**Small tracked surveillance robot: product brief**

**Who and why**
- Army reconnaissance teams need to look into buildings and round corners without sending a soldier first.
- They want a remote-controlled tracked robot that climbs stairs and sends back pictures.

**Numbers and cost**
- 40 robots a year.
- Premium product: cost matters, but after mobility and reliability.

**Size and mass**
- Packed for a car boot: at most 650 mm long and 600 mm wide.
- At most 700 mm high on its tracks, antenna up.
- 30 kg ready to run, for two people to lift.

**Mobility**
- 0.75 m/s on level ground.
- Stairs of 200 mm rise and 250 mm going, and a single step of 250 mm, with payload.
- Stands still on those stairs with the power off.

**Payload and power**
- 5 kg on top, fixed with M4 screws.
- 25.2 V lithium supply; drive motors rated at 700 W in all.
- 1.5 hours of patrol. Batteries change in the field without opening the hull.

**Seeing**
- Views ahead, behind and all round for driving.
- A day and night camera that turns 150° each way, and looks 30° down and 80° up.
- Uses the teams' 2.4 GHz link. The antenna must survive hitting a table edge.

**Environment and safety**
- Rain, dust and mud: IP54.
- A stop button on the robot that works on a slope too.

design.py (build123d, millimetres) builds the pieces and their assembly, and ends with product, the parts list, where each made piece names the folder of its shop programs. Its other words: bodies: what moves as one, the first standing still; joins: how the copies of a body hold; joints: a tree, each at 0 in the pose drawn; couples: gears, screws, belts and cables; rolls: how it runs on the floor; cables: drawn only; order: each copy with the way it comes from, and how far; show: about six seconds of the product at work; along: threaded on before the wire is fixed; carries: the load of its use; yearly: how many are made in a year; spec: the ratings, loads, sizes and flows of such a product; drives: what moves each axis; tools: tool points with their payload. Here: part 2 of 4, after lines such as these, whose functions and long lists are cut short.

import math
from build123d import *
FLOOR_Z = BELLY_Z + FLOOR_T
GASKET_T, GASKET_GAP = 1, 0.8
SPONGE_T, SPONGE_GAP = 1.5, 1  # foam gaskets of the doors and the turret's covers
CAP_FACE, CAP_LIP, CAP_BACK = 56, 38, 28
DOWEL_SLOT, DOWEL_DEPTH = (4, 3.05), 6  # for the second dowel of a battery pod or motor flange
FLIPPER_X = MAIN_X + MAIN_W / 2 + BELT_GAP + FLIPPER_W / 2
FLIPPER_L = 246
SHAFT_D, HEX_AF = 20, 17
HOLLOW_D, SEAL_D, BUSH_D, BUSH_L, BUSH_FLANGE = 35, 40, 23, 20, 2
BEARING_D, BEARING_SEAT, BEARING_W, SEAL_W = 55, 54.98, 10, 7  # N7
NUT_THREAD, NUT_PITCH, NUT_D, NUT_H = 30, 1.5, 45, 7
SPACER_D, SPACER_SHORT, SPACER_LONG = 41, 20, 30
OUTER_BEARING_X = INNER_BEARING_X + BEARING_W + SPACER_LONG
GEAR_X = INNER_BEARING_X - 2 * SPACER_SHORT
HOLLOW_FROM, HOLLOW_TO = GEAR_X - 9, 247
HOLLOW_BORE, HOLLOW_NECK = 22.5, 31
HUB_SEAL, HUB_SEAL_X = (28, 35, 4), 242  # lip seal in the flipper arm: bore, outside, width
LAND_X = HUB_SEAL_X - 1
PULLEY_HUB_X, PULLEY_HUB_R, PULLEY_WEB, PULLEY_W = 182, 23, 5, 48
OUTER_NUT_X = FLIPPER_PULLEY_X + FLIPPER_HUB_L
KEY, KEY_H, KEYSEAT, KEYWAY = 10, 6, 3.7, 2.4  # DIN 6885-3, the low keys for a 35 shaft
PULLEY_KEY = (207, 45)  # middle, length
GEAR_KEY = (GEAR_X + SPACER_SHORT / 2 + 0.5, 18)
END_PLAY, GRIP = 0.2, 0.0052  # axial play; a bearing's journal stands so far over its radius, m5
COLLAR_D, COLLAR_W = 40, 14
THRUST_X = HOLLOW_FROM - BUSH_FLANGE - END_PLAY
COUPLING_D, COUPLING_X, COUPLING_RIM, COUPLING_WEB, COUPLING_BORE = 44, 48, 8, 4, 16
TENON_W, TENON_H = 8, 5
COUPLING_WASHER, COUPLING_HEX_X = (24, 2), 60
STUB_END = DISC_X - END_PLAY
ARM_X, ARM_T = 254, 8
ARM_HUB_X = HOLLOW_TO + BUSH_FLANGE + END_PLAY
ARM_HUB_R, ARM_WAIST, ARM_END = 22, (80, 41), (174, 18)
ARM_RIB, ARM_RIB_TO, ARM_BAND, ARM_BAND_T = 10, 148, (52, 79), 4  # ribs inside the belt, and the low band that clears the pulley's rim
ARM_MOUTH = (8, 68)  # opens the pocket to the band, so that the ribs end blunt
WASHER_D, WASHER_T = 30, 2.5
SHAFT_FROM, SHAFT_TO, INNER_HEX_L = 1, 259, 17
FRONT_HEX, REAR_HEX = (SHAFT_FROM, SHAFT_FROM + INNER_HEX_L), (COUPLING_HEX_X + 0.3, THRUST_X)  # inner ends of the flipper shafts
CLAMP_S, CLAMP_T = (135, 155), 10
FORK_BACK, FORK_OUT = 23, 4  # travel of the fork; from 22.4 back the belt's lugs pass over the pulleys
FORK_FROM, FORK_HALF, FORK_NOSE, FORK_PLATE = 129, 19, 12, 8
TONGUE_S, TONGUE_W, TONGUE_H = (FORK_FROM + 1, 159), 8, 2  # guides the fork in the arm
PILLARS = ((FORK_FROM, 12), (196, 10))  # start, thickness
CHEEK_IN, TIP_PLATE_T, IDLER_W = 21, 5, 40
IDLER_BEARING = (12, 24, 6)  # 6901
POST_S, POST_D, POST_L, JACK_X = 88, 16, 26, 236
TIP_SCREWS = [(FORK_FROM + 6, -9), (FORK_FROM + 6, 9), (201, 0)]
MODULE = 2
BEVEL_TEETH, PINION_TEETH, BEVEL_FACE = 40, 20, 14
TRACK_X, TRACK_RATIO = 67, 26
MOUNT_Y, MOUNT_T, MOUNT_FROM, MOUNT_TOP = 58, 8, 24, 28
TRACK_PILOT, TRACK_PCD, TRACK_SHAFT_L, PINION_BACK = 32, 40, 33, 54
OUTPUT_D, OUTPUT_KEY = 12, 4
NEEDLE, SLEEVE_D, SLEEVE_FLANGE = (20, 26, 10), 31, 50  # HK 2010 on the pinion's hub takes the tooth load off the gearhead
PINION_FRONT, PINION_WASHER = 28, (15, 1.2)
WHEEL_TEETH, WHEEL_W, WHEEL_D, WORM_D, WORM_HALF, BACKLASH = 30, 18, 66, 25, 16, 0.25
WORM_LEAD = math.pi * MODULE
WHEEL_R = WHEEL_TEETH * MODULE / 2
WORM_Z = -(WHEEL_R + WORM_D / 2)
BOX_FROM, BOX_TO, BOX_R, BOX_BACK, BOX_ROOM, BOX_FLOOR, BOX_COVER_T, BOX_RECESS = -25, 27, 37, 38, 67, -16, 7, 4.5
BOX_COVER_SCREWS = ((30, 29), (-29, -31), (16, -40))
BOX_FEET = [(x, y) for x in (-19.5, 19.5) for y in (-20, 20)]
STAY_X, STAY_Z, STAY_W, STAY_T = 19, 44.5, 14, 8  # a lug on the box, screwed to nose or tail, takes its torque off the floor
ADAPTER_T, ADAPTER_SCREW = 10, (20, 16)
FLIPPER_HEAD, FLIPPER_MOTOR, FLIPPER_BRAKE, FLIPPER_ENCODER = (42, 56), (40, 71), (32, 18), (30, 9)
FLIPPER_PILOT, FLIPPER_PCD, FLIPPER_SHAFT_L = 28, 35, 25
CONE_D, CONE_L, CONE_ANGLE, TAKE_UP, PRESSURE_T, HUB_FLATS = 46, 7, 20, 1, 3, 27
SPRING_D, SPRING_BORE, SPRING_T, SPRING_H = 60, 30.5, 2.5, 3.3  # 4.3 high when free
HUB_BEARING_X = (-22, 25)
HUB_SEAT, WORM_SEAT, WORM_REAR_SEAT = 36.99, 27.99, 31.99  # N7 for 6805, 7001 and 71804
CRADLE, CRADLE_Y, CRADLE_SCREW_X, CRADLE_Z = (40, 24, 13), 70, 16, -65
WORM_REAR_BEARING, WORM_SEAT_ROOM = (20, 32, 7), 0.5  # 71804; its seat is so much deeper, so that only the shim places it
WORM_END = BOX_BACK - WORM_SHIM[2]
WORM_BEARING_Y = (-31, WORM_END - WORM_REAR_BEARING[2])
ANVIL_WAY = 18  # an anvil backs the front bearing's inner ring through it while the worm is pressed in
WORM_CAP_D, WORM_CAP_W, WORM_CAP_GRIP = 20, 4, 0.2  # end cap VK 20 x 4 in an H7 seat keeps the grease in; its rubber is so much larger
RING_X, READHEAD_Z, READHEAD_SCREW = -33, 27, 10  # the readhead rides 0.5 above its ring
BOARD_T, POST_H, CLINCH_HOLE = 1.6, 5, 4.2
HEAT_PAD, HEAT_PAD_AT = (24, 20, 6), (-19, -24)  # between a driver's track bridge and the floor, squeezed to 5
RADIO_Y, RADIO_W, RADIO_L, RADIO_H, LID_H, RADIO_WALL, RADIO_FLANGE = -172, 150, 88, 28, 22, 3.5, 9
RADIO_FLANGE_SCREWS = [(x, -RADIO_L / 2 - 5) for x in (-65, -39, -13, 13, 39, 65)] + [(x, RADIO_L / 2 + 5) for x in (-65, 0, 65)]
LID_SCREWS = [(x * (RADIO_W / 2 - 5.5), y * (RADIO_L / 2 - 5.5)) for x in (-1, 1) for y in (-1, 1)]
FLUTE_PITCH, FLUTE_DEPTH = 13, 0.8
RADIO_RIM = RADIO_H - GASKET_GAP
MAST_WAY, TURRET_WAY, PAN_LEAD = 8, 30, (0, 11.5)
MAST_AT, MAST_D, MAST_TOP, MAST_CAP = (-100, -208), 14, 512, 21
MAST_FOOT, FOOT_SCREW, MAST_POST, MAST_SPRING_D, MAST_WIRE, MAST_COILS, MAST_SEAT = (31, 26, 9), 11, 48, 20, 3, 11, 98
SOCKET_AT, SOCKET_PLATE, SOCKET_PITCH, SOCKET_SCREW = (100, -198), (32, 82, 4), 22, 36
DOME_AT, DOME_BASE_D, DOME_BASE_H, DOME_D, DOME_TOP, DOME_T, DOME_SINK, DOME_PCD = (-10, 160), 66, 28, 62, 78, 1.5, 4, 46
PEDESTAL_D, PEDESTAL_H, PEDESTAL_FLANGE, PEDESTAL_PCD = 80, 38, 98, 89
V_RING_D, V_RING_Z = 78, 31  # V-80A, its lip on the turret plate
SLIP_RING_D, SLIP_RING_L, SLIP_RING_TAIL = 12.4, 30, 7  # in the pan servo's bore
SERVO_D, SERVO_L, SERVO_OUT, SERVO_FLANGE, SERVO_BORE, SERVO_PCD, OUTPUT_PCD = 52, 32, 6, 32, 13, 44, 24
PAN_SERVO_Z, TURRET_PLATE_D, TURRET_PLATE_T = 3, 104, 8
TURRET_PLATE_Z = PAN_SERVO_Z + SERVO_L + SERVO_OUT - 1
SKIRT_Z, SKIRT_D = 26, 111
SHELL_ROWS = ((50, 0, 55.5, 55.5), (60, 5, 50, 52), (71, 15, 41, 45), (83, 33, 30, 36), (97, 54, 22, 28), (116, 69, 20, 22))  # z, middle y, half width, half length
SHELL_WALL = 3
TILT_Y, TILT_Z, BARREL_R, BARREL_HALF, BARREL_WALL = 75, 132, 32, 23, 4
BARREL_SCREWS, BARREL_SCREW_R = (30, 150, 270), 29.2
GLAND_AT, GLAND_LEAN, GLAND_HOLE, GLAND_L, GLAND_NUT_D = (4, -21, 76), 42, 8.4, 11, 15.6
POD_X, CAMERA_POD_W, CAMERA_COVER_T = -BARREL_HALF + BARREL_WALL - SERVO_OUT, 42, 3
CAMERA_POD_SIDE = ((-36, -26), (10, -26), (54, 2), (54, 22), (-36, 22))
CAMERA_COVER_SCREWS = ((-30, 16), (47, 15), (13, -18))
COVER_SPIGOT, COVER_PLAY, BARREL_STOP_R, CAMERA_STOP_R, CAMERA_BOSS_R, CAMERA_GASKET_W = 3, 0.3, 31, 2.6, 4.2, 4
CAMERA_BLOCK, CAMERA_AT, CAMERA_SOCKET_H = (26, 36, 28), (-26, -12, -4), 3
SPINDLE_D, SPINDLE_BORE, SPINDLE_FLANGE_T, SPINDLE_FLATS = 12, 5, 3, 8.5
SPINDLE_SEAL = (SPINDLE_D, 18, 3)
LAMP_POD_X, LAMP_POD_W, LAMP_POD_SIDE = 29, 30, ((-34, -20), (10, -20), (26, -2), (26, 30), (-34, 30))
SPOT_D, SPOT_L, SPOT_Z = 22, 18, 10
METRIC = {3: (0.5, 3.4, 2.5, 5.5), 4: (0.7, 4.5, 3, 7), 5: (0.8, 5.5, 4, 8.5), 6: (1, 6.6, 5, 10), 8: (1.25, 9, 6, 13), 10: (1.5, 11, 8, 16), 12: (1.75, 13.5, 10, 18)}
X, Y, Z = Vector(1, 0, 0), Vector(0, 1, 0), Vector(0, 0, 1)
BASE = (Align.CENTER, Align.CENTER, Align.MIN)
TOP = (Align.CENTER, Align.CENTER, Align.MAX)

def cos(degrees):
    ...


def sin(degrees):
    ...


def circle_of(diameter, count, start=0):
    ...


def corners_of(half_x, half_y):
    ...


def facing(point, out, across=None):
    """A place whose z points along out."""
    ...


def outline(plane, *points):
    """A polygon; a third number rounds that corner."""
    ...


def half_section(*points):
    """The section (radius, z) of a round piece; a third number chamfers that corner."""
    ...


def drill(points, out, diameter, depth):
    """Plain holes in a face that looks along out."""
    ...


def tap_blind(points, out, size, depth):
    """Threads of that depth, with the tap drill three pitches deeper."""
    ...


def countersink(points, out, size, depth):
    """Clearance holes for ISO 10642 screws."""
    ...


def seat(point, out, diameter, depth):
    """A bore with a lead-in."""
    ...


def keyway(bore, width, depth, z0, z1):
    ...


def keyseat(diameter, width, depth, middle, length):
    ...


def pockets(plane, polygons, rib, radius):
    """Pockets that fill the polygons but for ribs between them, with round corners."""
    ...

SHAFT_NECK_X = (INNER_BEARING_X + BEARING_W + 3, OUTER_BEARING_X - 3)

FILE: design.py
def make_hollow_shaft():
    """z is the distance from the middle of the hull. Only the outer bearing is pressed on; what follows it slides on, and is clamped by a KM6 nut, M30 x 1.5, as are the pulleys."""
    thread, seat_r, land, tip, neck, bush = NUT_THREAD / 2, HOLLOW_D / 2 + GRIP, SEAL_D / 2, HUB_SEAL[0] / 2, HOLLOW_NECK / 2, BUSH_D / 2
    inner, outer, shoulder = GEAR_X + 0.5, OUTER_NUT_X - 0.5, OUTER_BEARING_X + BEARING_W
    relief, fit, slide, (neck_from, neck_to) = thread - 1.1, HOLLOW_D / 2 - 0.01, HOLLOW_D / 2 - 0.02, SHAFT_NECK_X
    with BuildPart() as shaft:
        revolve(half_section((bush, HOLLOW_FROM, 0.5), (thread, HOLLOW_FROM, 1), (thread, inner - 2.5), (relief, inner - 2.5), (relief, inner), (fit, inner, 0.5), (fit, neck_from), (neck, neck_from),
                             (neck, neck_to), (seat_r, neck_to, 0.5), (seat_r, shoulder), (land, shoulder, 0.8), (land, PULLEY_HUB_X), (slide, PULLEY_HUB_X), (slide, outer, 0.5), (relief, outer),
                             (relief, outer + 2.5), (thread, outer + 2.5), (thread, LAND_X, 0.8), (tip, LAND_X), (tip, HOLLOW_TO, 0.8), (bush, HOLLOW_TO, 0.5), (bush, HOLLOW_TO - BUSH_L),
                             (HOLLOW_BORE / 2, HOLLOW_TO - BUSH_L), (HOLLOW_BORE / 2, HOLLOW_FROM + BUSH_L), (bush, HOLLOW_FROM + BUSH_L)), Axis.Z)
        keyseat(HOLLOW_D, KEY, KEYSEAT, *PULLEY_KEY)
        keyseat(HOLLOW_D, KEY, KEYSEAT, *GEAR_KEY)
    return shaft.part


def spacer(length):
    with BuildPart() as sleeve:
        revolve(half_section((HOLLOW_D / 2 + 0.05, 0, 0.4), (SPACER_D / 2, 0, 0.4), (SPACER_D / 2, length, 0.4), (HOLLOW_D / 2 + 0.05, length, 0.4)), Axis.Z)
    return sleeve.part


def make_short_spacer():
    return spacer(SPACER_SHORT)


def make_long_spacer():
    return spacer(SPACER_LONG)


def hexagon(z, across_flats):
    with BuildSketch(Plane.XY.offset(z)) as sketch:
        RegularPolygon(across_flats / 2, 6, major_radius=False)
    return sketch.sketch


def mill_hexagon(z0, z1):
    """Six flats on a shaft, 0.06 under the hexagon that takes it."""
    with BuildSketch(Plane.XY.offset(z0)) as waste:
        Circle(SHAFT_D)
        RegularPolygon((HEX_AF - 0.06) / 2, 6, major_radius=False, mode=Mode.SUBTRACT)
    extrude(waste.sketch, amount=z1 - z0, mode=Mode.SUBTRACT)


def make_pinion_sleeve():
    """Holds the pinion's needle bearing. z = 0 lies on the motor mount, in whose bore it is centred."""
    spigot, seat_r, flange, top = (TRACK_PILOT - 0.04) / 2, (NEEDLE[1] - 0.02) / 2, MOUNT_Y - PINION_BACK, MOUNT_Y - PINION_BACK + NEEDLE[2]
    with BuildPart() as sleeve:
        revolve(half_section((11, -4), (spigot, -4, 0.5), (spigot, 0), (SLEEVE_FLANGE / 2, 0), (SLEEVE_FLANGE / 2, flange, 0.3), (SLEEVE_D / 2, flange), (SLEEVE_D / 2, top, 0.3), (seat_r, top, 0.5),
                             (seat_r, flange), (11, flange)), Axis.Z)
        drill([(x, y, flange) for x, y in circle_of(TRACK_PCD, 4, 45)], Z, METRIC[5][1], flange)
    return sleeve.part


def tenon_slot(z, length, width):
    """Across the face at that height, for a tenon of the coupling's disc."""
    with Locations((0, 0, z)):
        Box(length, width, 2 * TENON_H, mode=Mode.SUBTRACT)


STUB_SHOULDER, STUB_HEAD = SHAFT_FROM + INNER_HEX_L - 1 + END_PLAY, STUB_END - COUPLING_RIM


def make_coupling_stub():
    """Plugs into the clutch hub; z as on the axle."""
    shank, rim = SHAFT_D / 2, COUPLING_D / 2
    with BuildPart() as stub:
        revolve(half_section((0, SHAFT_FROM), (shank, SHAFT_FROM, 2), (shank, STUB_HEAD), (rim, STUB_HEAD, 0.5), (rim, STUB_END, 0.5), (0, STUB_END)), Axis.Z)
        mill_hexagon(SHAFT_FROM, STUB_SHOULDER)
        tenon_slot(STUB_END, COUPLING_D, TENON_W + 0.06)
    return stub.part


def make_coupling_disc():
    """Greased; its tenons cross at right angles."""
    beside = (COUPLING_D + TENON_W) / 2
    with BuildPart() as disc:
        revolve(half_section((COUPLING_BORE / 2, -TENON_H), (COUPLING_D / 2, -TENON_H), (COUPLING_D / 2, COUPLING_WEB + TENON_H), (COUPLING_BORE / 2, COUPLING_WEB + TENON_H)), Axis.Z)
        with Locations(*[(0, side * beside, -TENON_H) for side in (-1, 1)], *[(side * beside, 0, COUPLING_WEB + TENON_H) for side in (-1, 1)]):
            Box(COUPLING_D, COUPLING_D, 2 * TENON_H, mode=Mode.SUBTRACT)
    return disc.part


def make_coupling_hub():
    """Screwed to the rear flipper shaft, which it holds against the inner bush; z as on the axle."""
    rim, boss, recess = COUPLING_D / 2, 15.5, COUPLING_WASHER[0] / 2 + 0.5
    with BuildPart() as hub:
        revolve(half_section((0, COUPLING_HEX_X), (recess, COUPLING_HEX_X), (recess, COUPLING_X), (rim, COUPLING_X, 0.5), (rim, COUPLING_X + COUPLING_RIM), (boss, COUPLING_HEX_X + 2), (boss, THRUST_X, 0.5), (0, THRUST_X)), Axis.Z)
        extrude(hexagon(COUPLING_X, HEX_AF), amount=THRUST_X - COUPLING_X, mode=Mode.SUBTRACT)
        tenon_slot(COUPLING_X, TENON_W + 0.06, COUPLING_D)
    return hub.part


# ---------------------------------------------------------------- flipper
def shaft_section(start, shoulder):
    radius = SHAFT_D / 2
    return half_section((0, start), (radius - 0.2, start, 1.8), (radius - 0.2, shoulder), (radius, shoulder + 1), (radius, SHAFT_TO, 1), (0, SHAFT_TO))


def flipper_shaft(start, shoulder):
    """Ground and hard-anodised, with a hexagon at each end; the inner one and a taper lead it through the bushes"""
    with BuildPart() as shaft:
        revolve(shaft_section(start, shoulder), Axis.Z)
        mill_hexagon(start, shoulder)
        mill_hexagon(ARM_HUB_X, SHAFT_TO)
        tap_blind([(0, 0, SHAFT_TO)], Z, 10, 22)
    return shaft.part


def make_flipper_shaft():
    return flipper_shaft(*FRONT_HEX)


def make_rear_flipper_shaft():
    with BuildPart() as shaft:
        add(flipper_shaft(*REAR_HEX))
        tap_blind([(0, 0, REAR_HEX[0])], -Z, 8, 16)
    return shaft.part


def make_flipper_arm():
    """z = 0 is the plate's inner face, x runs to the tip. Ribs inside the belt keep the idler square to it; the hub holds the seal of the bushes."""
    (waist_s, waist), (end_s, end), (band_from, band_to) = ARM_WAIST, ARM_END, ARM_BAND
    edge = outline(Plane.XY, (0, -ARM_HUB_R), (waist_s, -waist, 20), (end_s, -end, 8), (end_s, end, 8), (waist_s, waist, 20), (0, ARM_HUB_R))
    cells = [[(20, 0), (20, s * 24.5), (waist_s - 2, s * 38), (waist_s - 2, 0)] for s in (-1, 1)] + [[(waist_s - 2, s * 8), (waist_s - 2, s * 38), (108, s * 31.5), (108, s * 8)] for s in (-1, 1)]
    inner_cells = [[(21, 0), (21, s * 25), (band_from - 2, s * 32), (band_from - 2, 0)] for s in (-1, 1)] + [[(band_to - 2, -39), (band_to - 2, 39), (160, 19), (160, -19)]]
    boss = ARM_X - LAND_X
    with BuildPart() as arm:
        extrude(edge, amount=ARM_T, dir=Z)
        with BuildSketch():
            add(edge)
            Rectangle(2 * ARM_RIB_TO, 4 * waist, mode=Mode.INTERSECT)
        extrude(amount=-ARM_RIB)
        with Locations(((band_from + band_to) / 2, 0, -ARM_BAND_T)):
            Box(band_to - band_from, 4 * waist, ARM_RIB, align=TOP, mode=Mode.SUBTRACT)
        extrude(pockets(Plane.XY, inner_cells, 4, 4.5), amount=ARM_RIB, dir=-Z, mode=Mode.SUBTRACT)
        with Locations((band_to, 0, -ARM_BAND_T)):
            Box(*ARM_MOUTH, ARM_RIB, align=TOP, mode=Mode.SUBTRACT)
        with Locations((0, 0, ARM_T)):
            Cylinder(ARM_HUB_R, ARM_T + boss, align=TOP)
        seat((0, 0, -boss), -Z, HUB_SEAL[1], HUB_SEAL_X + HUB_SEAL[2] - LAND_X)
        drill([(0, 0, -boss)], -Z, HUB_SEAL[0] + 2, ARM_HUB_X - LAND_X)
        extrude(pockets(Plane.XY.offset(ARM_T), cells, 4, 4.5), amount=5, dir=-Z, mode=Mode.SUBTRACT)
        with BuildSketch():
            with Locations(*[((sum(CLAMP_S) + FORK_OUT - FORK_BACK) / 2, t) for t in (-CLAMP_T, CLAMP_T)]):
                SlotCenterToCenter(CLAMP_S[1] - CLAMP_S[0] + FORK_OUT + FORK_BACK, METRIC[5][1])
        extrude(amount=ARM_T, mode=Mode.SUBTRACT)
        with BuildSketch():
            with Locations((end_s, 0)):
                SlotOverall(2 * (end_s - TONGUE_S[0] + FORK_BACK + 1), TONGUE_W)
        extrude(amount=TONGUE_H + 0.2, mode=Mode.SUBTRACT)
        extrude(hexagon(ARM_T, HEX_AF), amount=-2 * ARM_T, mode=Mode.SUBTRACT)
        drill([(0, 0, ARM_T)], Z, WASHER_D + 1, WASHER_T)
        countersink([(POST_S, 0, ARM_T)], Z, 6, ARM_T)
    return arm.part


def fork_edge():
    """Outline of fork and tip plate, from the idler's axis."""
    back = FORK_FROM - FLIPPER_L
    return [(back, -FORK_HALF, 3), (back + 50, -FORK_HALF, 30), (0, -FORK_NOSE), (0, FORK_NOSE), (back + 50, FORK_HALF, 30), (back, FORK_HALF, 3)]


FORK_FACE = ARM_X - FLIPPER_X


def make_tip_fork():
    """Slides on the arm. The origin is the middle of the idler."""
    with BuildPart() as fork:
        extrude(outline(Plane.XY.offset(-CHEEK_IN), *fork_edge()), amount=CHEEK_IN + FORK_FACE, dir=Z)
        with Locations((0, 0, CHEEK_IN)):
            Cylinder(FORK_NOSE, FORK_FACE - CHEEK_IN, align=BASE)
        (first, first_t), (second, second_t) = [(s - FLIPPER_L, t) for s, t in PILLARS]
        for start, stop, top in ((first + first_t, second, FORK_FACE - FORK_PLATE), (second + second_t, FORK_NOSE, CHEEK_IN)):
            with Locations(((start + stop) / 2, 0, top)):
                Box(stop - start, 2 * FORK_HALF, 2 * FORK_FACE, align=TOP, mode=Mode.SUBTRACT)
        with BuildSketch(Plane.XY.offset(FORK_FACE)):
            with Locations((second - 19, 0)):
                SlotOverall(32, 20)
        extrude(amount=-FORK_PLATE, mode=Mode.SUBTRACT)
        with BuildSketch(Plane.XY.offset(FORK_FACE)):
            with Locations((sum(TONGUE_S) / 2 - FLIPPER_L, 0)):
                SlotOverall(TONGUE_S[1] - TONGUE_S[0], TONGUE_W - 0.1)
        extrude(amount=TONGUE_H)
        with Locations((0, 0, CHEEK_IN)):
            Cylinder(7.2, CHEEK_IN - IDLER_W / 2, align=TOP)
        countersink([(0, 0, FORK_FACE)], Z, 5, FORK_FACE)
        drill([(CLAMP_S[1] - FLIPPER_L, t, FORK_FACE) for t in (-CLAMP_T, CLAMP_T)], Z, 5, FORK_PLATE)
        tap_blind([(CLAMP_S[0] - FLIPPER_L, t, FORK_FACE) for t in (-CLAMP_T, CLAMP_T)], Z, 5, 9)
        tap_blind([(s - FLIPPER_L, t, -CHEEK_IN) for s, t in TIP_SCREWS], -Z, 4, 9)
        drill([(first, 0, JACK_X - FLIPPER_X)], -X, 8, first_t)
    return fork.part


def make_tip_plate():
    """The inner cheek; z = 0 lies on the fork's pillars."""
    with BuildPart() as plate:
        extrude(outline(Plane.XY, *fork_edge()), amount=TIP_PLATE_T, dir=-Z)
        Cylinder(FORK_NOSE, TIP_PLATE_T, align=TOP)
        Cylinder(7.2, CHEEK_IN - IDLER_W / 2, align=BASE)
        with BuildSketch():
            with Locations((-80, 0)):
                SlotOverall(48, 18)
        extrude(amount=-TIP_PLATE_T, mode=Mode.SUBTRACT)
        countersink([(0, 0, -TIP_PLATE_T)], -Z, 5, 2 * TIP_PLATE_T)
        countersink([(s - FLIPPER_L, t, -TIP_PLATE_T) for s, t in TIP_SCREWS], -Z, 4, TIP_PLATE_T)
    return plate.part


def make_idler_axle():
    half, journal, step = IDLER_W / 2, IDLER_BEARING[0] / 2 + GRIP, IDLER_W / 2 - IDLER_BEARING[2]
    with BuildPart() as axle:
        revolve(half_section((0, -half), (journal, -half, 0.4), (journal, -step), (7, -step), (7, step), (journal, step), (journal, half, 0.4), (0, half)), Axis.Z)
        tap_blind([(0, 0, half)], Z, 5, 11)
        tap_blind([(0, 0, -half)], -Z, 5, 11)
    return axle.part


def make_jack_post():
    """The jack bolt's head bears on it; z = 0 lies on the arm"""
    with BuildPart() as post:
        revolve(half_section((0, -POST_L), (POST_D / 2, -POST_L, 0.5), (POST_D / 2, 0, 0.3), (0, 0)), Axis.Z)
        tap_blind([(0, 0, 0)], Z, 6, 14)
    return post.part


# ---------------------------------------------------------------- flipper drive
def box_outline(x):
    edge = [(-BOX_R, 0), (-BOX_R, FLOOR_Z + 8), (8 - BOX_R, FLOOR_Z), (BOX_BACK, FLOOR_Z), (BOX_BACK, BOX_R, 7), (0, BOX_R)]
    with BuildSketch(Plane.YZ.offset(x)) as sketch:
        add(outline(Plane.XY, *edge))
        Circle(BOX_R)
    return sketch.sketch


def box_recess(x, depth, rim):
    """A ring-shaped pocket round a bearing's boss."""
    with BuildSketch(Plane.YZ.offset(x)) as sketch:
        Circle(BOX_ROOM / 2 - rim)
        Circle(HUB_SEAT / 2 + 4, mode=Mode.SUBTRACT)
    extrude(sketch.sketch, amount=depth, mode=Mode.SUBTRACT)


def make_worm_housing():
    """The origin lies on the flipper axle; the worm runs below it, toward the motor at +y."""
    front, rear = WORM_BEARING_Y
    mouth = (0, BOX_BACK, WORM_Z)
    with BuildPart() as housing:
        extrude(box_outline(BOX_FROM), amount=BOX_TO - BOX_FROM, dir=X)
        extrude(outline(Plane.YZ.offset(BOX_TO), (-CAP_BACK, 0), (-CAP_BACK, STAY_Z + 4, 1), (STAY_T - CAP_BACK, STAY_Z + 4, 1), (STAY_T - CAP_BACK, BOX_R, 3.2), (0, BOX_R), (0, 0)), amount=STAY_W, dir=-X)
        drill([(STAY_X, STAY_T - CAP_BACK, STAY_Z)], Y, METRIC[4][1], STAY_T)
        seat((BOX_TO, 0, 0), X, BOX_ROOM, BOX_TO - BOX_FLOOR)
        seat((BOX_FLOOR, 0, 0), X, HUB_SEAT, BOX_FLOOR - HUB_BEARING_X[0])
        box_recess(BOX_FLOOR, -BOX_RECESS, 0.5)
        drill([(BOX_TO, 0, 0)], X, 33, BOX_TO - BOX_FROM)
        seat(mouth, Y, WORM_REAR_SEAT, BOX_BACK - rear + WORM_SEAT_ROOM)
        drill([mouth], Y, 30, BOX_BACK - front - 8)
        drill([mouth], Y, WORM_SEAT, BOX_BACK - front)
        drill([mouth], Y, 22, BOX_BACK - front + 1)
        drill([mouth], Y, ANVIL_WAY, BOX_BACK + BOX_R)
        seat((0, -BOX_R, WORM_Z), -Y, WORM_CAP_D, WORM_CAP_W)
        tap_blind([(BOX_TO, y, z) for y, z in BOX_COVER_SCREWS], X, 4, 8)
        tap_blind([(x, BOX_BACK, WORM_Z + z) for x, z in corners_of(*ADAPTER_SCREW)], Y, 4, 8)
        drill([(x, BOX_BACK, WORM_Z) for x in (-ADAPTER_SCREW[0], ADAPTER_SCREW[0])], Y, 3, 6)
        tap_blind([(x, y, FLOOR_Z) for x, y in BOX_FEET], -Z, 5, 10)
        drill([(BOX_FROM, y, READHEAD_Z) for y in (-READHEAD_SCREW, READHEAD_SCREW)], -X, 3, BOX_FLOOR - BOX_RECESS - BOX_FROM)
    return housing.part


def make_worm_cover():
    """x = 0 lies on the housing."""
    spigot = BOX_TO - HUB_BEARING_X[1]
    with BuildPart() as cover:
        extrude(box_outline(0), amount=BOX_COVER_T, dir=X)
        with Locations((0, 0, WORM_Z - 5)):
            Box(4 * BOX_COVER_T, 4 * BOX_R, BOX_R, align=TOP, mode=Mode.SUBTRACT)
        with Locations(facing((0, 0, 0), -X)):
            Cylinder((BOX_ROOM - 0.06) / 2, spigot, align=BASE)
        seat((-spigot, 0, 0), -X, HUB_SEAT, 7)
        box_recess(-spigot, BOX_RECESS, 2)
        drill([(-spigot, 0, 0)], -X, 33, spigot + BOX_COVER_T)
        drill([(0, y, z) for y, z in BOX_COVER_SCREWS], -X, METRIC[4][1], BOX_COVER_T)
    return cover.part


def make_motor_flange():
    """Between housing (z = 0) and gearhead: pilot 28, four M4 on 35. It also holds the worm's rear bearing."""
    with BuildPart() as flange:
        with BuildSketch():
            RectangleRounded(-2 * BOX_FROM, 2 * (WORM_Z - FLOOR_Z), 3)
        extrude(amount=ADAPTER_T)
        seat((0, 0, ADAPTER_T), Z, FLIPPER_PILOT, 3)
        drill([(0, 0, ADAPTER_T)], Z, 24.5, ADAPTER_T)
        countersink([(x, y, 0) for x, y in circle_of(FLIPPER_PCD, 4, 45)], -Z, 4, ADAPTER_T)
        drill([(x, y, ADAPTER_T) for x, y in corners_of(*ADAPTER_SCREW)], Z, METRIC[4][1], ADAPTER_T)
        drill([(-ADAPTER_SCREW[0], 0, 0)], -Z, 3, DOWEL_DEPTH)
        with BuildSketch():
            with Locations((ADAPTER_SCREW[0], 0)):
                SlotOverall(*DOWEL_SLOT)
        extrude(amount=DOWEL_DEPTH, mode=Mode.SUBTRACT)
    return flange.part


def make_motor_cradle():
    """Bears a flipper motor and leads its heat into the floor."""
    with BuildPart() as cradle:
        Box(*CRADLE, align=BASE)
        drill([(0, CRADLE[1] / 2, WORM_Z - CRADLE_Z)], Y, FLIPPER_MOTOR[0] + 0.1, CRADLE[1])
        tap_blind([(x, 0, 0) for x in (-CRADLE_SCREW_X, CRADLE_SCREW_X)], -Z, 3, 6)
    return cradle.part


WORM_TIP, WORM_ROOT, FLANK = WORM_D / 2 + MODULE, WORM_D / 2 - 1.25 * MODULE, math.tan(math.radians(20))
WORM_GROOVE = WORM_LEAD / 2 + BACKLASH - 2.5 * MODULE * FLANK  # width at the root


def worm_section():
    (front, rear), neck, socket = WORM_BEARING_Y, WORM_ROOT - 0.5, OUTPUT_D / 2
    return half_section((0, front), (6 + GRIP, front, 0.5), (6 + GRIP, front + 8), (8, front + 8), (8, -WORM_HALF), (WORM_TIP, -WORM_HALF, 1), (WORM_TIP, WORM_HALF), (neck, WORM_HALF), (neck, rear - 5),
                        (11.5, rear - 5), (11.5, rear), (10 + GRIP, rear), (10 + GRIP, WORM_END, 0.5), (socket, WORM_END, 0.5), (socket, BOX_BACK - 18), (0, BOX_BACK - 18))


def make_worm():
    """Module 2, one start, right hand, case-hardened and ground; it comes paired with its wheel. z runs to the socket for the gearhead's keyed shaft."""
    flank = (WORM_TIP + 0.5 - WORM_ROOT) * FLANK
    groove = outline(Plane.XZ, (WORM_ROOT, -WORM_GROOVE / 2), (WORM_TIP + 0.5, -WORM_GROOVE / 2 - flank), (WORM_TIP + 0.5, WORM_GROOVE / 2 + flank), (WORM_ROOT, WORM_GROOVE / 2))
    turn = Solid.sweep(groove.face(), Edge.make_helix(WORM_LEAD, WORM_LEAD, WORM_D / 2), is_frenet=True)
    with BuildPart() as worm:
        revolve(worm_section(), Axis.Z)
        for k in range(-4, 3):
            add(Pos(0, 0, (k + 0.5) * WORM_LEAD) * turn, mode=Mode.SUBTRACT)
        keyway(OUTPUT_D, OUTPUT_KEY, 1.8, BOX_BACK - 15, BOX_BACK)
    return worm.part


def involute_half_angle(radius, pitch_r, teeth, thinning):
    """Half the angle that a 20 degree tooth takes up at that radius, in radians."""
    base = pitch_r * cos(20)
    roll = math.acos(min(base / radius, 1))
    return math.pi / (2 * teeth) - thinning / (2 * pitch_r) + math.tan(math.radians(20)) - math.radians(20) - math.tan(roll) + roll

def wheel_gap(z):
    """The gap that the worm's thread rolls out of the wheel at that height; the worm lies along y, at +x."""
    top, sides = math.sqrt((WORM_TIP + 0.2 * MODULE) ** 2 - z ** 2), []
    for side in (-1, 1):
        points = []
        for k in range(6):
            reach = top + (WORM_ROOT - 0.2 - top) * k / 5  # from the worm's axis toward the wheel's
            radius = math.hypot(reach, z)
            along = side * (WORM_LEAD / 4 - (radius - WORM_D / 2) * FLANK) + MODULE / 2 * math.atan2(z, reach)
            slope = -side * FLANK * reach / radius - MODULE / 2 * z / radius ** 2
            contact = (WORM_D / 2 - reach) / slope
            points += [Vector(-WORM_Z - reach, along, z)] * (k == 0) + [Vector(-WORM_Z - reach, contact, z).rotate(Axis.Z, math.degrees((along - contact) / WHEEL_R))]
        sides.append(points)
    left, right = sides
    return Wire([Edge.make_line(*left[:2]), Edge.make_spline(left[1:]), Edge.make_line(left[-1], right[-1]), Edge.make_spline(right[:0:-1]), Edge.make_line(right[1], right[0]), Edge.make_line(right[0], left[0])])


def cone_r(z):
    """The radius of the clutch's cones, so far from the middle of the wheel."""
    return CONE_D / 2 - (WHEEL_W / 2 - z) * math.tan(math.radians(CONE_ANGLE))


CONE_NOSE, CONE_BACK = WHEEL_W / 2 - CONE_L, WHEEL_W / 2 + TAKE_UP
FLATS_FROM = 1 - CONE_NOSE  # 3 past the pressure plate, which never seats on the hub


def make_worm_wheel():
    """30 throated teeth, and a cone in each face on which it slips."""
    half, rim, waist = WHEEL_W / 2, WHEEL_D / 2, CONE_NOSE - TAKE_UP
    with BuildPart() as wheel:
        revolve(half_section((cone_r(half), -half), (rim, -half, 1), (rim, half, 1), (cone_r(half), half), (cone_r(waist), waist), (cone_r(waist), -waist)), Axis.Z)
        Torus(-WORM_Z, WORM_D / 2 - MODULE, mode=Mode.SUBTRACT)
        gap = Solid.make_loft([wheel_gap((half + 0.2) * k / 3) for k in range(-3, 4)])
        add([Rot(0, 0, 360 * k / WHEEL_TEETH) * gap for k in range(WHEEL_TEETH)], mode=Mode.SUBTRACT)
    return wheel.part


def make_clutch_hub():
    """Runs in two 6805 bearings, takes both flipper shafts; M30 x 1.5 for the nut that sets the slip torque."""
    left, right = HUB_BEARING_X[0] + 7, HUB_BEARING_X[1]
    journal, thread, pilot, hex_end = 12.5 + GRIP, NUT_THREAD / 2 - 0.02, SHAFT_D + 0.2, SHAFT_FROM + INNER_HEX_L - 1
    with BuildPart() as hub:
        revolve(half_section((0, RING_X), (journal, RING_X, 0.5), (journal, left), (14, left), (14, left + 1), (cone_r(CONE_BACK), -CONE_BACK - 1), (cone_r(CONE_BACK), -CONE_BACK),
                             (cone_r(CONE_NOSE), -CONE_NOSE), (thread, -CONE_NOSE), (thread, right - 1, 1), (14, right - 1), (14, right), (journal, right), (journal, right + 7, 0.5), (0, right + 7)), Axis.Z)
        with Locations((0, HUB_FLATS / 2 + 2, FLATS_FROM), (0, -HUB_FLATS / 2 - 2, FLATS_FROM)):
            Box(NUT_THREAD, 4, right - FLATS_FROM, align=BASE, mode=Mode.SUBTRACT)
        seat((0, 0, RING_X), -Z, pilot, -RING_X - hex_end)
        seat((0, 0, right + 7), Z, pilot, right + 7 - hex_end)
        extrude(hexagon(-hex_end, HEX_AF), amount=2 * hex_end, mode=Mode.SUBTRACT)
    return hub.part


def make_pressure_plate():
    """The clutch's sliding cone; z = 0 is the middle of the wheel."""
    top = CONE_BACK + PRESSURE_T
    with BuildPart() as plate:
        with BuildSketch() as eye:
            Circle(NUT_THREAD / 2 + 0.02)
            Rectangle(2 * NUT_THREAD, HUB_FLATS + 0.1, mode=Mode.INTERSECT)
        revolve(half_section((0, CONE_NOSE), (cone_r(CONE_NOSE), CONE_NOSE), (cone_r(CONE_BACK), CONE_BACK), (SPRING_D / 2, CONE_BACK, 0.3), (SPRING_D / 2, top), (0, top)), Axis.Z)
        extrude(eye.sketch, amount=top, mode=Mode.SUBTRACT)
    return plate.part


# ---------------------------------------------------------------- on the deck
def fluted_block(z, height):
    """The outside of the radio box, with shallow upright flutes in front and behind."""
    with BuildSketch(Plane.XY.offset(z)) as sketch:
        RectangleRounded(RADIO_W, RADIO_L, 2)
        with GridLocations(FLUTE_PITCH, RADIO_L + 2 * (6 - FLUTE_DEPTH), 10, 2):
            Circle(6, mode=Mode.SUBTRACT)
    extrude(sketch.sketch, amount=height)


def radio_room(z):
    a, b = RADIO_W / 2 - RADIO_WALL, RADIO_L / 2 - RADIO_WALL
    quarter = [(a, b - 7.5, 5.2), (a - 7.5, b - 7.5, 2), (a - 7.5, b, 5.2)]
    return outline(Plane.XY.offset(z), *[(sx * x, sy * y, r) for sx, sy, way in ((1, 1, 1), (-1, 1, -1), (-1, -1, 1), (1, -1, -1)) for x, y, r in quarter[::way]])


def make_radio_box():
    with BuildPart() as box:
        with BuildSketch():
            RectangleRounded(RADIO_W, RADIO_L + 2 * RADIO_FLANGE, 3)
        extrude(amount=3)
        fluted_block(3, RADIO_RIM - 3)
        extrude(radio_room(0), amount=RADIO_H, dir=Z, mode=Mode.SUBTRACT)
        drill([(x, y, 3) for x, y in RADIO_FLANGE_SCREWS], Z, METRIC[3][1], 3)
        tap_blind([(x, y, RADIO_RIM) for x, y in LID_SCREWS], Z, 3, 8)
    return box.part


def make_lid_gasket():
    """Squeezed by a fifth"""
    with BuildPart() as gasket:
        with BuildSketch():
            RectangleRounded(RADIO_W, RADIO_L - 2 * FLUTE_DEPTH, 2)
            with Locations(*LID_SCREWS):
                Circle(METRIC[3][1] / 2, mode=Mode.SUBTRACT)
        extrude(amount=GASKET_T)
        extrude(radio_room(0), amount=GASKET_T, dir=Z, mode=Mode.SUBTRACT)
    return gasket.part


def make_radio_lid():
    """A cap with a cross of ribs on top."""
    a, b = RADIO_W / 2 - 3, RADIO_L / 2 - 3
    ring = [(-a, -b), (a, -b), (a, b), (-a, b)]
    with BuildPart() as lid:
        fluted_block(0, LID_H)
        extrude(radio_room(0), amount=LID_H - 4, dir=Z, mode=Mode.SUBTRACT)
        extrude(pockets(Plane.XY.offset(LID_H), [[(0, 0), ring[k - 1], ring[k]] for k in range(4)], 4, 4.5), amount=1.5, dir=-Z, mode=Mode.SUBTRACT)
        drill([(x, y, LID_H) for x, y in LID_SCREWS], Z, METRIC[3][1], LID_H)
        drill([(x, y, LID_H) for x, y in LID_SCREWS], Z, 6, 3)
    return lid.part


def make_mast_cap():
    with BuildPart() as cap:
        revolve(half_section((0, 0), (8.5, 0, 1.5), (8.5, -MAST_CAP, 0.3), (MAST_D / 2 + 0.1, -MAST_CAP), (MAST_D / 2 + 0.1, -6), (0, -6)), Axis.Z)
    return cap.part


def make_socket_plate():
    with BuildPart() as plate:
        with BuildSketch():
            RectangleRounded(*SOCKET_PLATE[:2], 4)
        extrude(amount=SOCKET_PLATE[2])
        drill([(0, k * SOCKET_PITCH, SOCKET_PLATE[2]) for k in (-1, 0, 1)], Z, 16, SOCKET_PLATE[2])  # M16 x 1
        drill([(0, y, SOCKET_PLATE[2]) for y in (-SOCKET_SCREW, SOCKET_SCREW)], Z, METRIC[3][1], SOCKET_PLATE[2])
    return plate.part


DOME_FLOOR = 8


def make_dome_base():
    rim, outer, bed = DOME_D / 2 + 0.2, DOME_BASE_D / 2, DOME_BASE_H - DOME_SINK - 0.15  # room for the sealant
    with BuildPart() as base:
        revolve(half_section((8, 0), (outer, 0, 0.5), (outer, DOME_BASE_H, 0.5), (rim, DOME_BASE_H), (rim, bed), (rim - 2.5, bed), (rim - 2.5, DOME_FLOOR), (8, DOME_FLOOR)), Axis.Z)  # M16 x 1 for the camera
        drill([(x, y, DOME_FLOOR) for x, y in circle_of(DOME_PCD, 3, 90)], Z, 4, DOME_FLOOR)
    return base.part


def dome_body(wall):
    """z = 0 is the rim; the side leans in for draft."""
    foot, high = DOME_D / 2 - wall, DOME_TOP - DOME_BASE_H + DOME_SINK
    crown = DOME_D / 2 - 1.5
    with BuildPart() as body:
        with BuildSketch(Plane.XZ):
            with BuildLine():
                arc = CenterArc((0, high - crown), crown - wall, 3, 87)
                Polyline(arc @ 1, (0, 0), (foot, 0), arc @ 0)
            make_face()
        revolve(axis=Axis.Z)
    return body.part


def make_dome():
    with BuildPart() as dome:
        add(dome_body(0))
        add(dome_body(DOME_T), mode=Mode.SUBTRACT)
    return dome.part


# ---------------------------------------------------------------- turret
def make_pedestal():
    outer, servo = PEDESTAL_D / 2, SERVO_D / 2 + 0.05
    with BuildPart() as pedestal:
        revolve(half_section((15, 0), (PEDESTAL_FLANGE / 2, 0, 0.3), (PEDESTAL_FLANGE / 2, 4, 1), (outer, 4), (outer, V_RING_Z), (V_RING_D / 2, V_RING_Z), (V_RING_D / 2, PEDESTAL_H, 0.5),
                             (outer - 2.5, PEDESTAL_H), (outer - 2.5, PAN_SERVO_Z + 1.5), (servo, PAN_SERVO_Z + 1.5, 0.4), (servo, PAN_SERVO_Z), (15, PAN_SERVO_Z)), Axis.Z)
        drill([(x, y, 4) for x, y in circle_of(PEDESTAL_PCD, 4)], Z, METRIC[4][1], 4)
        countersink([(x, y, 0) for x, y in circle_of(SERVO_PCD, 4, 45)], -Z, 3, PAN_SERVO_Z)
    return pedestal.part


SKIRT_SCREW_Z = TURRET_PLATE_Z + TURRET_PLATE_T / 2


def make_turret_plate():
    """z = 0 is the underside"""
    outer, pilot, bore = TURRET_PLATE_D / 2, SERVO_FLANGE / 2 + 0.03, (SLIP_RING_D + 0.1) / 2
    with BuildPart() as plate:
        revolve(half_section((bore, 1), (pilot, 1), (pilot, 0, 0.4), (outer, 0, 0.5), (outer, TURRET_PLATE_T, 1), (outer - 10.5, TURRET_PLATE_T), (outer - 10.5, 4), (bore, 4, 0.5)), Axis.Z)
        drill([(x, y, 4) for x, y in circle_of(OUTPUT_PCD, 4, 45)], Z, METRIC[3][1], 4)
        drill([(x, y, 4) for x, y in circle_of(62, 8)], Z, 18, 4)
        for x, y in circle_of(TURRET_PLATE_D, 4, 22.5):
            tap_blind([(x, y, TURRET_PLATE_T / 2)], (x, y, 0), 3, 7)
    return plate.part


def shell_sections(wall):
    sections = []
    for z, y, half_x, half_y in SHELL_ROWS:
        with BuildSketch(Plane(origin=(0, y, z))) as section:
            Ellipse(half_x - wall, half_y - wall * 1.6 + 0.01)
        sections.append(section.sketch.face())
    return sections


GLAND_OUT = Vector(0, -sin(GLAND_LEAN), cos(GLAND_LEAN))
BARREL_HOLES = [(BARREL_SCREW_R * cos(a), BARREL_SCREW_R * sin(a)) for a in BARREL_SCREWS]


def make_turret_shell():
    """A round skirt that sweeps back into a neck and ends in the tilt servo's barrel."""
    tilt_axis, shoulder = (-BARREL_HALF, TILT_Y, TILT_Z), SHELL_ROWS[0][0]
    with BuildPart() as shell:
        loft(shell_sections(0))
        revolve(half_section((0, SKIRT_Z), (SKIRT_D / 2 + 1, SKIRT_Z, 1.5), (SKIRT_D / 2 + 1, shoulder - 4), (SKIRT_D / 2 + 0.2, shoulder + 0.3), (0, shoulder + 0.3)), Axis.Z)
        with Locations(facing(tilt_axis, X)):
            Cylinder(BARREL_R, 2 * BARREL_HALF, align=BASE)
        with Locations(facing(GLAND_AT, GLAND_OUT)):
            Cylinder(10, 14, align=TOP)
        loft(shell_sections(SHELL_WALL + 1), mode=Mode.SUBTRACT)
        drill([(0, 0, SKIRT_Z)], -Z, TURRET_PLATE_D + 0.6, TURRET_PLATE_Z + TURRET_PLATE_T - SKIRT_Z)
        drill([(0, 0, SKIRT_Z)], -Z, TURRET_PLATE_D - 8, shoulder + 0.6 - SKIRT_Z)
        drill([(BARREL_HALF, TILT_Y, TILT_Z)], X, SERVO_D + 0.8, 2 * BARREL_HALF - BARREL_WALL)
        drill([tilt_axis], -X, SERVO_FLANGE + 2, BARREL_WALL)
        countersink([(-BARREL_HALF, TILT_Y + y, TILT_Z + z) for y, z in circle_of(SERVO_PCD, 4, 45)], -X, 3, BARREL_WALL)
        drill([(BARREL_HALF, TILT_Y + y, TILT_Z + z) for y, z in BARREL_HOLES], X, 1.7, 8)
        for x, y in circle_of(SKIRT_D + 2, 4, 22.5):
            countersink([(x, y, SKIRT_SCREW_Z)], (x, y, 0), 3, 6)
        for start in (10, -SHELL_WALL):
            drill([Vector(GLAND_AT) + GLAND_OUT * start], GLAND_OUT, GLAND_NUT_D, 10 if start > 0 else 14)
        drill([GLAND_AT], GLAND_OUT, GLAND_HOLE, SHELL_WALL)
    return shell.part


def make_barrel_cover():
    """The boss inside holds the spindle's lip seal."""
    bore, seat_r, deep, spigot = SPINDLE_D / 2 + 0.3, SPINDLE_SEAL[1] / 2, -SPINDLE_SEAL[2], SERVO_D / 2 - COVER_PLAY
    with BuildPart() as cover:
        revolve(half_section((bore, 0), (seat_r, 0), (seat_r, deep - 1, 0.5), (seat_r + 3, deep - 1), (seat_r + 3, -COVER_SPIGOT), (spigot, -COVER_SPIGOT, 0.5), (spigot, 0),
                             (BARREL_STOP_R, 0), (BARREL_STOP_R, -SPONGE_GAP), (BARREL_R, -SPONGE_GAP), (BARREL_R, 2.5, 0.5), (bore, 2.5)), Axis.Z)
        drill([(x, y, 2.5) for x, y in BARREL_HOLES], Z, 2.5, 2.5)
    return cover.part


def make_barrel_gasket():
    """Closed-cell foam, squeezed by a third"""
    with BuildPart() as gasket:
        with BuildSketch():
            Circle(BARREL_STOP_R - COVER_PLAY)
            Circle(SERVO_D / 2, mode=Mode.SUBTRACT)
            with PolarLocations(BARREL_R, len(BARREL_SCREWS), BARREL_SCREWS[0]):
                SlotCenterToCenter(2 * (BARREL_R - BARREL_SCREW_R), 2.5, mode=Mode.SUBTRACT)
        extrude(amount=SPONGE_T)
    return gasket.part


def pod_side(x, corners, radius, inset=0):
    with BuildSketch(Plane.YZ.offset(x)) as sketch:
        Polygon(*corners, align=None)
        fillet(sketch.vertices(), radius)
        if inset:
            offset(amount=-inset)
    return sketch.sketch


POD_WALL_T = 3
LENS_AT = (CAMERA_AT[0], CAMERA_POD_SIDE[0][0], CAMERA_AT[2])
CAMERA_SCREWS = [(CAMERA_AT[0], CAMERA_AT[1] + y, CAMERA_POD_SIDE[0][1]) for y in (-9, 9)]


def make_camera_pod():
    """The origin lies on the tilt servo's output; the pod opens toward -x."""
    with BuildPart() as pod:
        extrude(pod_side(0, CAMERA_POD_SIDE, 7), amount=CAMERA_POD_W, dir=-X)
        fillet(pod.faces().sort_by(Axis.X)[-1].edges(), 3)
        with Locations(facing(LENS_AT, -Y)):
            Cone(15, 14, 7, align=BASE)
        extrude(pod_side(-POD_WALL_T, CAMERA_POD_SIDE, 7, POD_WALL_T - 0.5), amount=CAMERA_POD_W, dir=-X, mode=Mode.SUBTRACT)
        with Locations(*[facing((-CAMERA_POD_W, y, z), X) for y, z in CAMERA_COVER_SCREWS]):
            Cylinder(CAMERA_BOSS_R, CAMERA_POD_W - 1.5, align=BASE)
        with Locations(*CAMERA_SCREWS):
            Cylinder(4.5, CAMERA_AT[2] - CAMERA_BLOCK[2] / 2 - CAMERA_POD_SIDE[0][1], align=BASE)
        drill([(-CAMERA_POD_W, y, z) for y, z in CAMERA_COVER_SCREWS], -X, 2.3, 10)
        drill(CAMERA_SCREWS, -Z, METRIC[3][1], 12)
        drill([Vector(LENS_AT) - Y * 7], -Y, 24.6, 5)
        drill([Vector(LENS_AT) - Y * 7], -Y, 18, 10)
        drill([(0, 0, 0)], X, SPINDLE_D + 0.6, POD_WALL_T)
        drill([(0, y, z) for y, z in circle_of(OUTPUT_PCD, 4, 45)], X, METRIC[3][1], POD_WALL_T)
    return pod.part


def make_camera_cover():
    with BuildPart() as cover:
        extrude(pod_side(0, CAMERA_POD_SIDE, 7), amount=CAMERA_COVER_T, dir=-X)
        chamfer(cover.faces().sort_by(Axis.X)[0].edges(), 1.5)
        with BuildSketch(Plane.YZ.offset(-CAMERA_COVER_T)):
            with Locations((8, 2)):
                Ellipse(26, 11, rotation=15)
        extrude(amount=1.4, mode=Mode.SUBTRACT)
        with BuildSketch(Plane.YZ):
            add(outline(Plane.XY, *[(*corner, 7) for corner in CAMERA_POD_SIDE]))
            offset(amount=-CAMERA_GASKET_W - COVER_PLAY)
            with Locations(*CAMERA_COVER_SCREWS):
                Circle(CAMERA_BOSS_R + COVER_PLAY, mode=Mode.SUBTRACT)
        extrude(amount=COVER_SPIGOT, dir=X)
        with Locations(*[facing((0, y, z), X) for y, z in CAMERA_COVER_SCREWS]):
            Cylinder(CAMERA_STOP_R, SPONGE_GAP, align=BASE)
        drill([(-CAMERA_COVER_T, y, z) for y, z in CAMERA_COVER_SCREWS], -X, 3.3, CAMERA_COVER_T + SPONGE_GAP)
    return cover.part


def make_camera_gasket():
    """Lies flat, with x along the pod; closed-cell foam, squeezed by a third"""
    with BuildPart() as gasket:
        with BuildSketch():
            add(outline(Plane.XY, *[(*corner, 7) for corner in CAMERA_POD_SIDE]))
            offset(amount=-CAMERA_GASKET_W, mode=Mode.SUBTRACT)
            with Locations(*CAMERA_COVER_SCREWS):
                Circle(CAMERA_BOSS_R)
                Circle(CAMERA_STOP_R + 0.1, mode=Mode.SUBTRACT)
        extrude(amount=SPONGE_T)
    return gasket.part


SPINDLE_SEAT = LAMP_POD_X - POD_X + POD_WALL_T


def make_tilt_spindle():
    """Carries the lamp pod through the servo's bore; z = 0 lies inside the camera pod. M10 x 1 with two flats at the end"""
    end, bore = SPINDLE_SEAT + POD_WALL_T + 7, SPINDLE_BORE / 2
    with BuildPart() as spindle:
        revolve(half_section((bore, -SPINDLE_FLANGE_T), (SERVO_FLANGE / 2, -SPINDLE_FLANGE_T, 0.3), (SERVO_FLANGE / 2, 0), (SPINDLE_D / 2 + 0.2, 0), (SPINDLE_D / 2 + 0.2, 6), (SPINDLE_D / 2, 6),
                             (SPINDLE_D / 2, SPINDLE_SEAT), (5, SPINDLE_SEAT), (5, end, 0.7), (bore, end)), Axis.Z)
        drill([(x, y, 0) for x, y in circle_of(OUTPUT_PCD, 4, 45)], Z, METRIC[3][1], SPINDLE_FLANGE_T)
        with Locations(*[(0, side * (SPINDLE_FLATS / 2 + 1), SPINDLE_SEAT) for side in (-1, 1)]):
            Box(SPINDLE_D, 2, end, align=BASE, mode=Mode.SUBTRACT)
    return spindle.part


SPOT_AT = (LAMP_POD_W / 2, LAMP_POD_SIDE[0][0], SPOT_Z)
PLUG_D, POD_GLAND = 24, (20, 0, LAMP_POD_SIDE[0][1])


def make_lamp_pod():
    with BuildPart() as pod:
        extrude(pod_side(0, LAMP_POD_SIDE, 9), amount=LAMP_POD_W, dir=X)
        fillet([e for f in pod.faces().filter_by(Axis.X) for e in f.edges()], 3)
        extrude(pod_side(POD_WALL_T, LAMP_POD_SIDE, 9, POD_WALL_T), amount=LAMP_POD_W - 2 * POD_WALL_T, dir=X, mode=Mode.SUBTRACT)
        with BuildSketch(Plane.YZ):
            Circle(5.2)
            Rectangle(SPINDLE_D, SPINDLE_FLATS + 0.3, mode=Mode.INTERSECT)
        extrude(amount=POD_WALL_T, mode=Mode.SUBTRACT)
        drill([POD_GLAND], -Z, GLAND_HOLE, POD_WALL_T)
        drill([Vector(POD_GLAND) + Z * POD_WALL_T], -Z, GLAND_NUT_D, 5)
        drill([(LAMP_POD_W, 0, 0)], X, PLUG_D, POD_WALL_T)
        drill([SPOT_AT], -Y, SPOT_D + 0.4, 5)
    return pod.part


# ---------------------------------------------------------------- bought parts, to their outside sizes
def screw(standard, size, length):
    key, head = METRIC[size][2:]
    shank = [(0, -length), (size / 2, -length, 0.12 * size)]
    heads = {"ISO4762": [(size / 2, 0), (head / 2, 0), (head / 2, size, 0.09 * size), (0, size)],
             "ISO7380": [(size / 2, 0), (0.95 * size, 0), (0.95 * size, 0.1 * size), (0.8 * size, 0.3 * size), (0.42 * size, 0.55 * size), (0, 0.55 * size)],
             "ISO10642": [(size / 2, -0.62 * size), (1.12 * size, 0), (0, 0)],
             "ISO4026": [(size / 2, 0), (0, 0)]}
    top = heads[standard][-1][1]
    with BuildPart() as fastener:
        revolve(half_section(*shank, *heads[standard]), Axis.Z)
        extrude(hexagon(top, key if standard == "ISO4762" else size / 2 if standard == "ISO4026" else 0.62 * size), amount=-0.4 * size, mode=Mode.SUBTRACT)
    return fastener.part


def washer_screw(standard, size, length, outside, thickness):
    """A screw with a captive washer, which bears on z = 0."""
    with BuildPart() as fastener:
        add(Pos(0, 0, thickness) * screw(standard, size, length))
        Cylinder(outside / 2, thickness, align=BASE)
    return fastener.part


def make_mast_spring():
    """Foot, hollow post, close-wound spring and an M12 socket for the antenna, in one unit."""
    outer, inner, top = MAST_SPRING_D / 2, MAST_SPRING_D / 2 - MAST_WIRE, MAST_POST + MAST_COILS * MAST_WIRE
    coils = [(outer - 1 + k % 2, MAST_POST + k * MAST_WIRE / 2) for k in range(2 * MAST_COILS + 1)]
    with BuildPart() as mast:
        Box(*MAST_FOOT, align=BASE)
        fillet(mast.edges().filter_by(Axis.Z), 4)
        revolve(half_section((inner, MAST_FOOT[2] - 1), (outer, MAST_FOOT[2] - 1), (outer, MAST_POST), *coils, (outer, top), (outer, MAST_SEAT, 1), (2.5, MAST_SEAT), (2.5, top), (inner, top)), Axis.Z)
        drill([(0, 0, MAST_FOOT[2])], Z, MAST_WAY, MAST_FOOT[2])
        drill([(0, 0, MAST_SEAT)], Z, 12, 14)
        drill([(x, 0, 0) for x in (-FOOT_SCREW, FOOT_SCREW)], -Z, 4, 7)
    return mast.part


def make_heat_pad():
    with BuildPart() as pad:
        Box(*HEAT_PAD, align=BASE)
    return pad.part


def make_board_post():
    with BuildPart() as post:
        extrude(hexagon(0, 5.5), amount=POST_H)
        Cylinder(1.5, 5, align=TOP)
        drill([(0, 0, POST_H)], Z, 3, 4)
    return post.part


def hex_bolt(size, length, head):
    with BuildPart() as bolt:
        revolve(half_section((0, -length), (size / 2, -length, 0.6), (size / 2, 0), (0, 0)), Axis.Z)
        extrude(hexagon(0, METRIC[size][3]), amount=head)
    return bolt.part


def hex_nut(size, height):
    with BuildPart() as nut:
        extrude(hexagon(0, METRIC[size][3]), amount=height)
        drill([(0, 0, height)], Z, size, height)
    return nut.part


def tapping_screw(size, length):
    with BuildPart() as fastener:
        revolve(half_section((0, -length), (0.1 * size, -length), (size / 2, 0.8 * size - length), (size / 2, 0), (0.93 * size, 0), (0.93 * size, 0.8 * size, 0.3 * size), (0, 0.8 * size)), Axis.Z)
    return fastener.part


def ring(bore, outside, length):
    with BuildPart() as part:
        Cylinder(outside / 2, length, align=BASE)
        drill([(0, 0, length)], Z, bore, length)
    return part.part


def stepped(*steps):
    """A round unit from (diameter, z from, z to)."""
    with BuildPart() as unit:
        for diameter, z0, z1 in steps:
            with Locations((0, 0, z0)):
                Cylinder(diameter / 2, z1 - z0, align=BASE)
    return unit.part


def dowel(diameter, length):
    with BuildPart() as pin:
        revolve(half_section((0, 0), (diameter / 2, 0, 0.1 * diameter), (diameter / 2, length, 0.1 * diameter), (0, length)), Axis.Z)
    return pin.part


def bearing_ring(bore, outside, width, outer):
    split = bore + 0.32 * (outside - bore)
    return ring(split + 0.1, outside, width) if outer else ring(bore, split, width)


def parallel_key(width, height, length):
    """Lies along z, from x = 0 outward."""
    with BuildPart() as key:
        with BuildSketch(Plane(origin=(0, 0, 0), x_dir=Z, z_dir=X)):
            SlotOverall(length, width)
        extrude(amount=height)
    return key.part


def make_clinch_nut():
    with BuildPart() as nut:
        add(stepped((CLINCH_HOLE, -0.9, 0), (6.3, 0, 1.5)))
        drill([(0, 0, 1.5)], Z, 3, 3)
    return nut.part


def make_lock_nut():
    with BuildPart() as nut:
        revolve(half_section((NUT_THREAD / 2, 0), (NUT_D / 2, 0, 0.3), (NUT_D / 2, NUT_H, 2), (NUT_THREAD / 2, NUT_H)), Axis.Z)
        with PolarLocations(NUT_D / 2, 4):
            Box(4, 5, NUT_H, align=BASE, mode=Mode.SUBTRACT)
    return nut.part


def lip_seal(bore, outside, width):
    """Its closed side is at the top."""
    inner, outer, wall = bore / 2, outside / 2, min(2, width / 4)
    with BuildPart() as seal:
        revolve(half_section((outer, 0), (outer, width), (inner + 0.3 * wall, width), (inner, wall), (inner + wall, wall / 2), (inner + wall, width - wall), (outer - wall, width - wall), (outer - wall, 0)), Axis.Z)
    return seal.part


def make_worm_end_cap():
    """A rubber-covered steel cup; its closed side lies on z = 0."""
    outer, wall = (WORM_CAP_D + WORM_CAP_GRIP) / 2, 1.2
    with BuildPart() as cap:
        revolve(half_section((0, -wall), (outer - wall, -wall), (outer - wall, -WORM_CAP_W), (outer, -WORM_CAP_W, 0.4), (outer, 0), (0, 0)), Axis.Z)
    return cap.part


def make_v_ring():
    """Stretched over the pedestal."""
    bore, high = V_RING_D / 2 - 0.8, TURRET_PLATE_Z - V_RING_Z
    with BuildPart() as seal:
        revolve(half_section((bore, 0), (bore + 5, 0), (bore + 5, 4.5), (bore + 1.5, 6), (bore + 6, high - 0.8), (bore + 6, high), (bore + 5, high), (bore, 6.8)), Axis.Z)
    return seal.part


def make_bush():
    with BuildPart() as bush:
        revolve(half_section((SHAFT_D / 2 + 0.04, -BUSH_L), (BUSH_D / 2, -BUSH_L, 0.5), (BUSH_D / 2, 0), (13.5, 0), (13.5, BUSH_FLANGE), (SHAFT_D / 2 + 0.04, BUSH_FLANGE)), Axis.Z)
    return bush.part


def make_collar():
    with BuildPart() as collar:
        add(ring(SHAFT_D, COLLAR_D, COLLAR_W))
        Box(COLLAR_D, 1.5, COLLAR_W, align=(Align.MIN, Align.CENTER, Align.MIN), mode=Mode.SUBTRACT)
        drill([(15, COLLAR_D / 2, COLLAR_W / 2)], Y, 9, 10)
    return collar.part


def disc_spring(bore, outside, thickness, height):
    """As fitted, with its outer edge on z = 0."""
    inner, outer, flat = bore / 2, outside / 2, thickness / 3
    with BuildPart() as spring:
        revolve(half_section((inner, height), (inner, height - thickness), (outer - flat, 0), (outer, 0), (outer, thickness), (inner + flat, height)), Axis.Z)
    return spring.part


def bevel_gear(teeth, mate, front, hub_d, back, bore, key, key_depth):
    """Straight bevel teeth of module 2; the origin is the apex, z runs to the hub."""
    cone = math.atan2(teeth, mate)
    pitch_r, heel_z = MODULE * teeth / 2, MODULE * mate / 2
    toe, virtual = 1 - BEVEL_FACE / math.hypot(pitch_r, heel_z), pitch_r / math.cos(cone)
    up = Vector(math.cos(cone), 0, -math.sin(cone))  # from root to tip on the back cone

    def heel(height, side=0):
        half = side * involute_half_angle(virtual + height, virtual, teeth / math.cos(cone), BACKLASH / 2)
        return Vector(pitch_r, (virtual + height) * math.sin(half), heel_z) + up * ((virtual + height) * math.cos(half) - virtual)

    def tooth(factor):
        left, right = ([heel(h * MODULE, s) * factor for h in (-1.5, -0.9, 0, 1)] for s in (-1, 1))
        return Wire([Edge.make_line(left[0], left[1]), Edge.make_three_point_arc(*left[1:]), Edge.make_line(left[3], right[3]), Edge.make_three_point_arc(*right[:0:-1]), Edge.make_line(right[1], right[0]), Edge.make_line(right[0], left[0])])

    root, rim = heel(-1.25 * MODULE) * 1.005, heel(-3 * MODULE) * 1.005
    with BuildPart() as gear:
        revolve(half_section((bore / 2, front), (root.X * front / root.Z, front), (root.X, root.Z), (rim.X, rim.Z), (hub_d / 2, rim.Z), (hub_d / 2, back, 0.5), (bore / 2, back)), Axis.Z)
        one = Solid.make_loft([tooth(1), tooth(toe)], ruled=True)
        add([Rot(0, 0, 360 * k / teeth) * one for k in range(teeth)])
        keyway(bore, key, key_depth, 0, back)
    return gear.part


def make_bevel_gear():
    with BuildPart() as gear:
        add(bevel_gear(BEVEL_TEETH, PINION_TEETH, 15.2, 50, GEAR_X + SPACER_SHORT - TRACK_X, HOLLOW_D, KEY, KEYWAY))
        drill([(0, 0, 0)], -Z, NUT_D + 2, GEAR_X - TRACK_X)
    return gear.part


def make_bevel_pinion():
    """Its ground hub is the needle bearing's raceway."""
    return bevel_gear(PINION_TEETH, BEVEL_TEETH, PINION_FRONT, NEEDLE[0] - 0.02, PINION_BACK, OUTPUT_D, OUTPUT_KEY, 1.8)


def gearhead(size, pilot, pcd, thread):
    """z = 0 is the flange; the motor lies toward +z."""
    with BuildPart() as head:
        add(stepped((size[0], 0, size[1]), (pilot - 0.04, -2.5, 0)))
        drill([(0, 0, -2.5)], -Z, 15.1, 15)
        drill([(0, 0, 12)], -Z, 26, 8.2)
        drill([(0, 0, size[1])], Z, 8.2, size[1] - 20)
        drill([(x, y, 0) for x, y in circle_of(pcd, 4, 45)], -Z, thread, 10)
    return head.part


def gearhead_output(length, shoulder, key_middle, key_length):
    with BuildPart() as shaft:
        add(stepped((OUTPUT_D - 0.02, -length, 0), (15, -shoulder, 13), (25, 12.1, 20.1)))
        drill([(0, 0, 20.1)], Z, 8.2, 7)
        keyseat(OUTPUT_D, OUTPUT_KEY, 2.5, key_middle, key_length)
        drill([(0, 0, -length)], -Z, 5, 12)
    return shaft.part
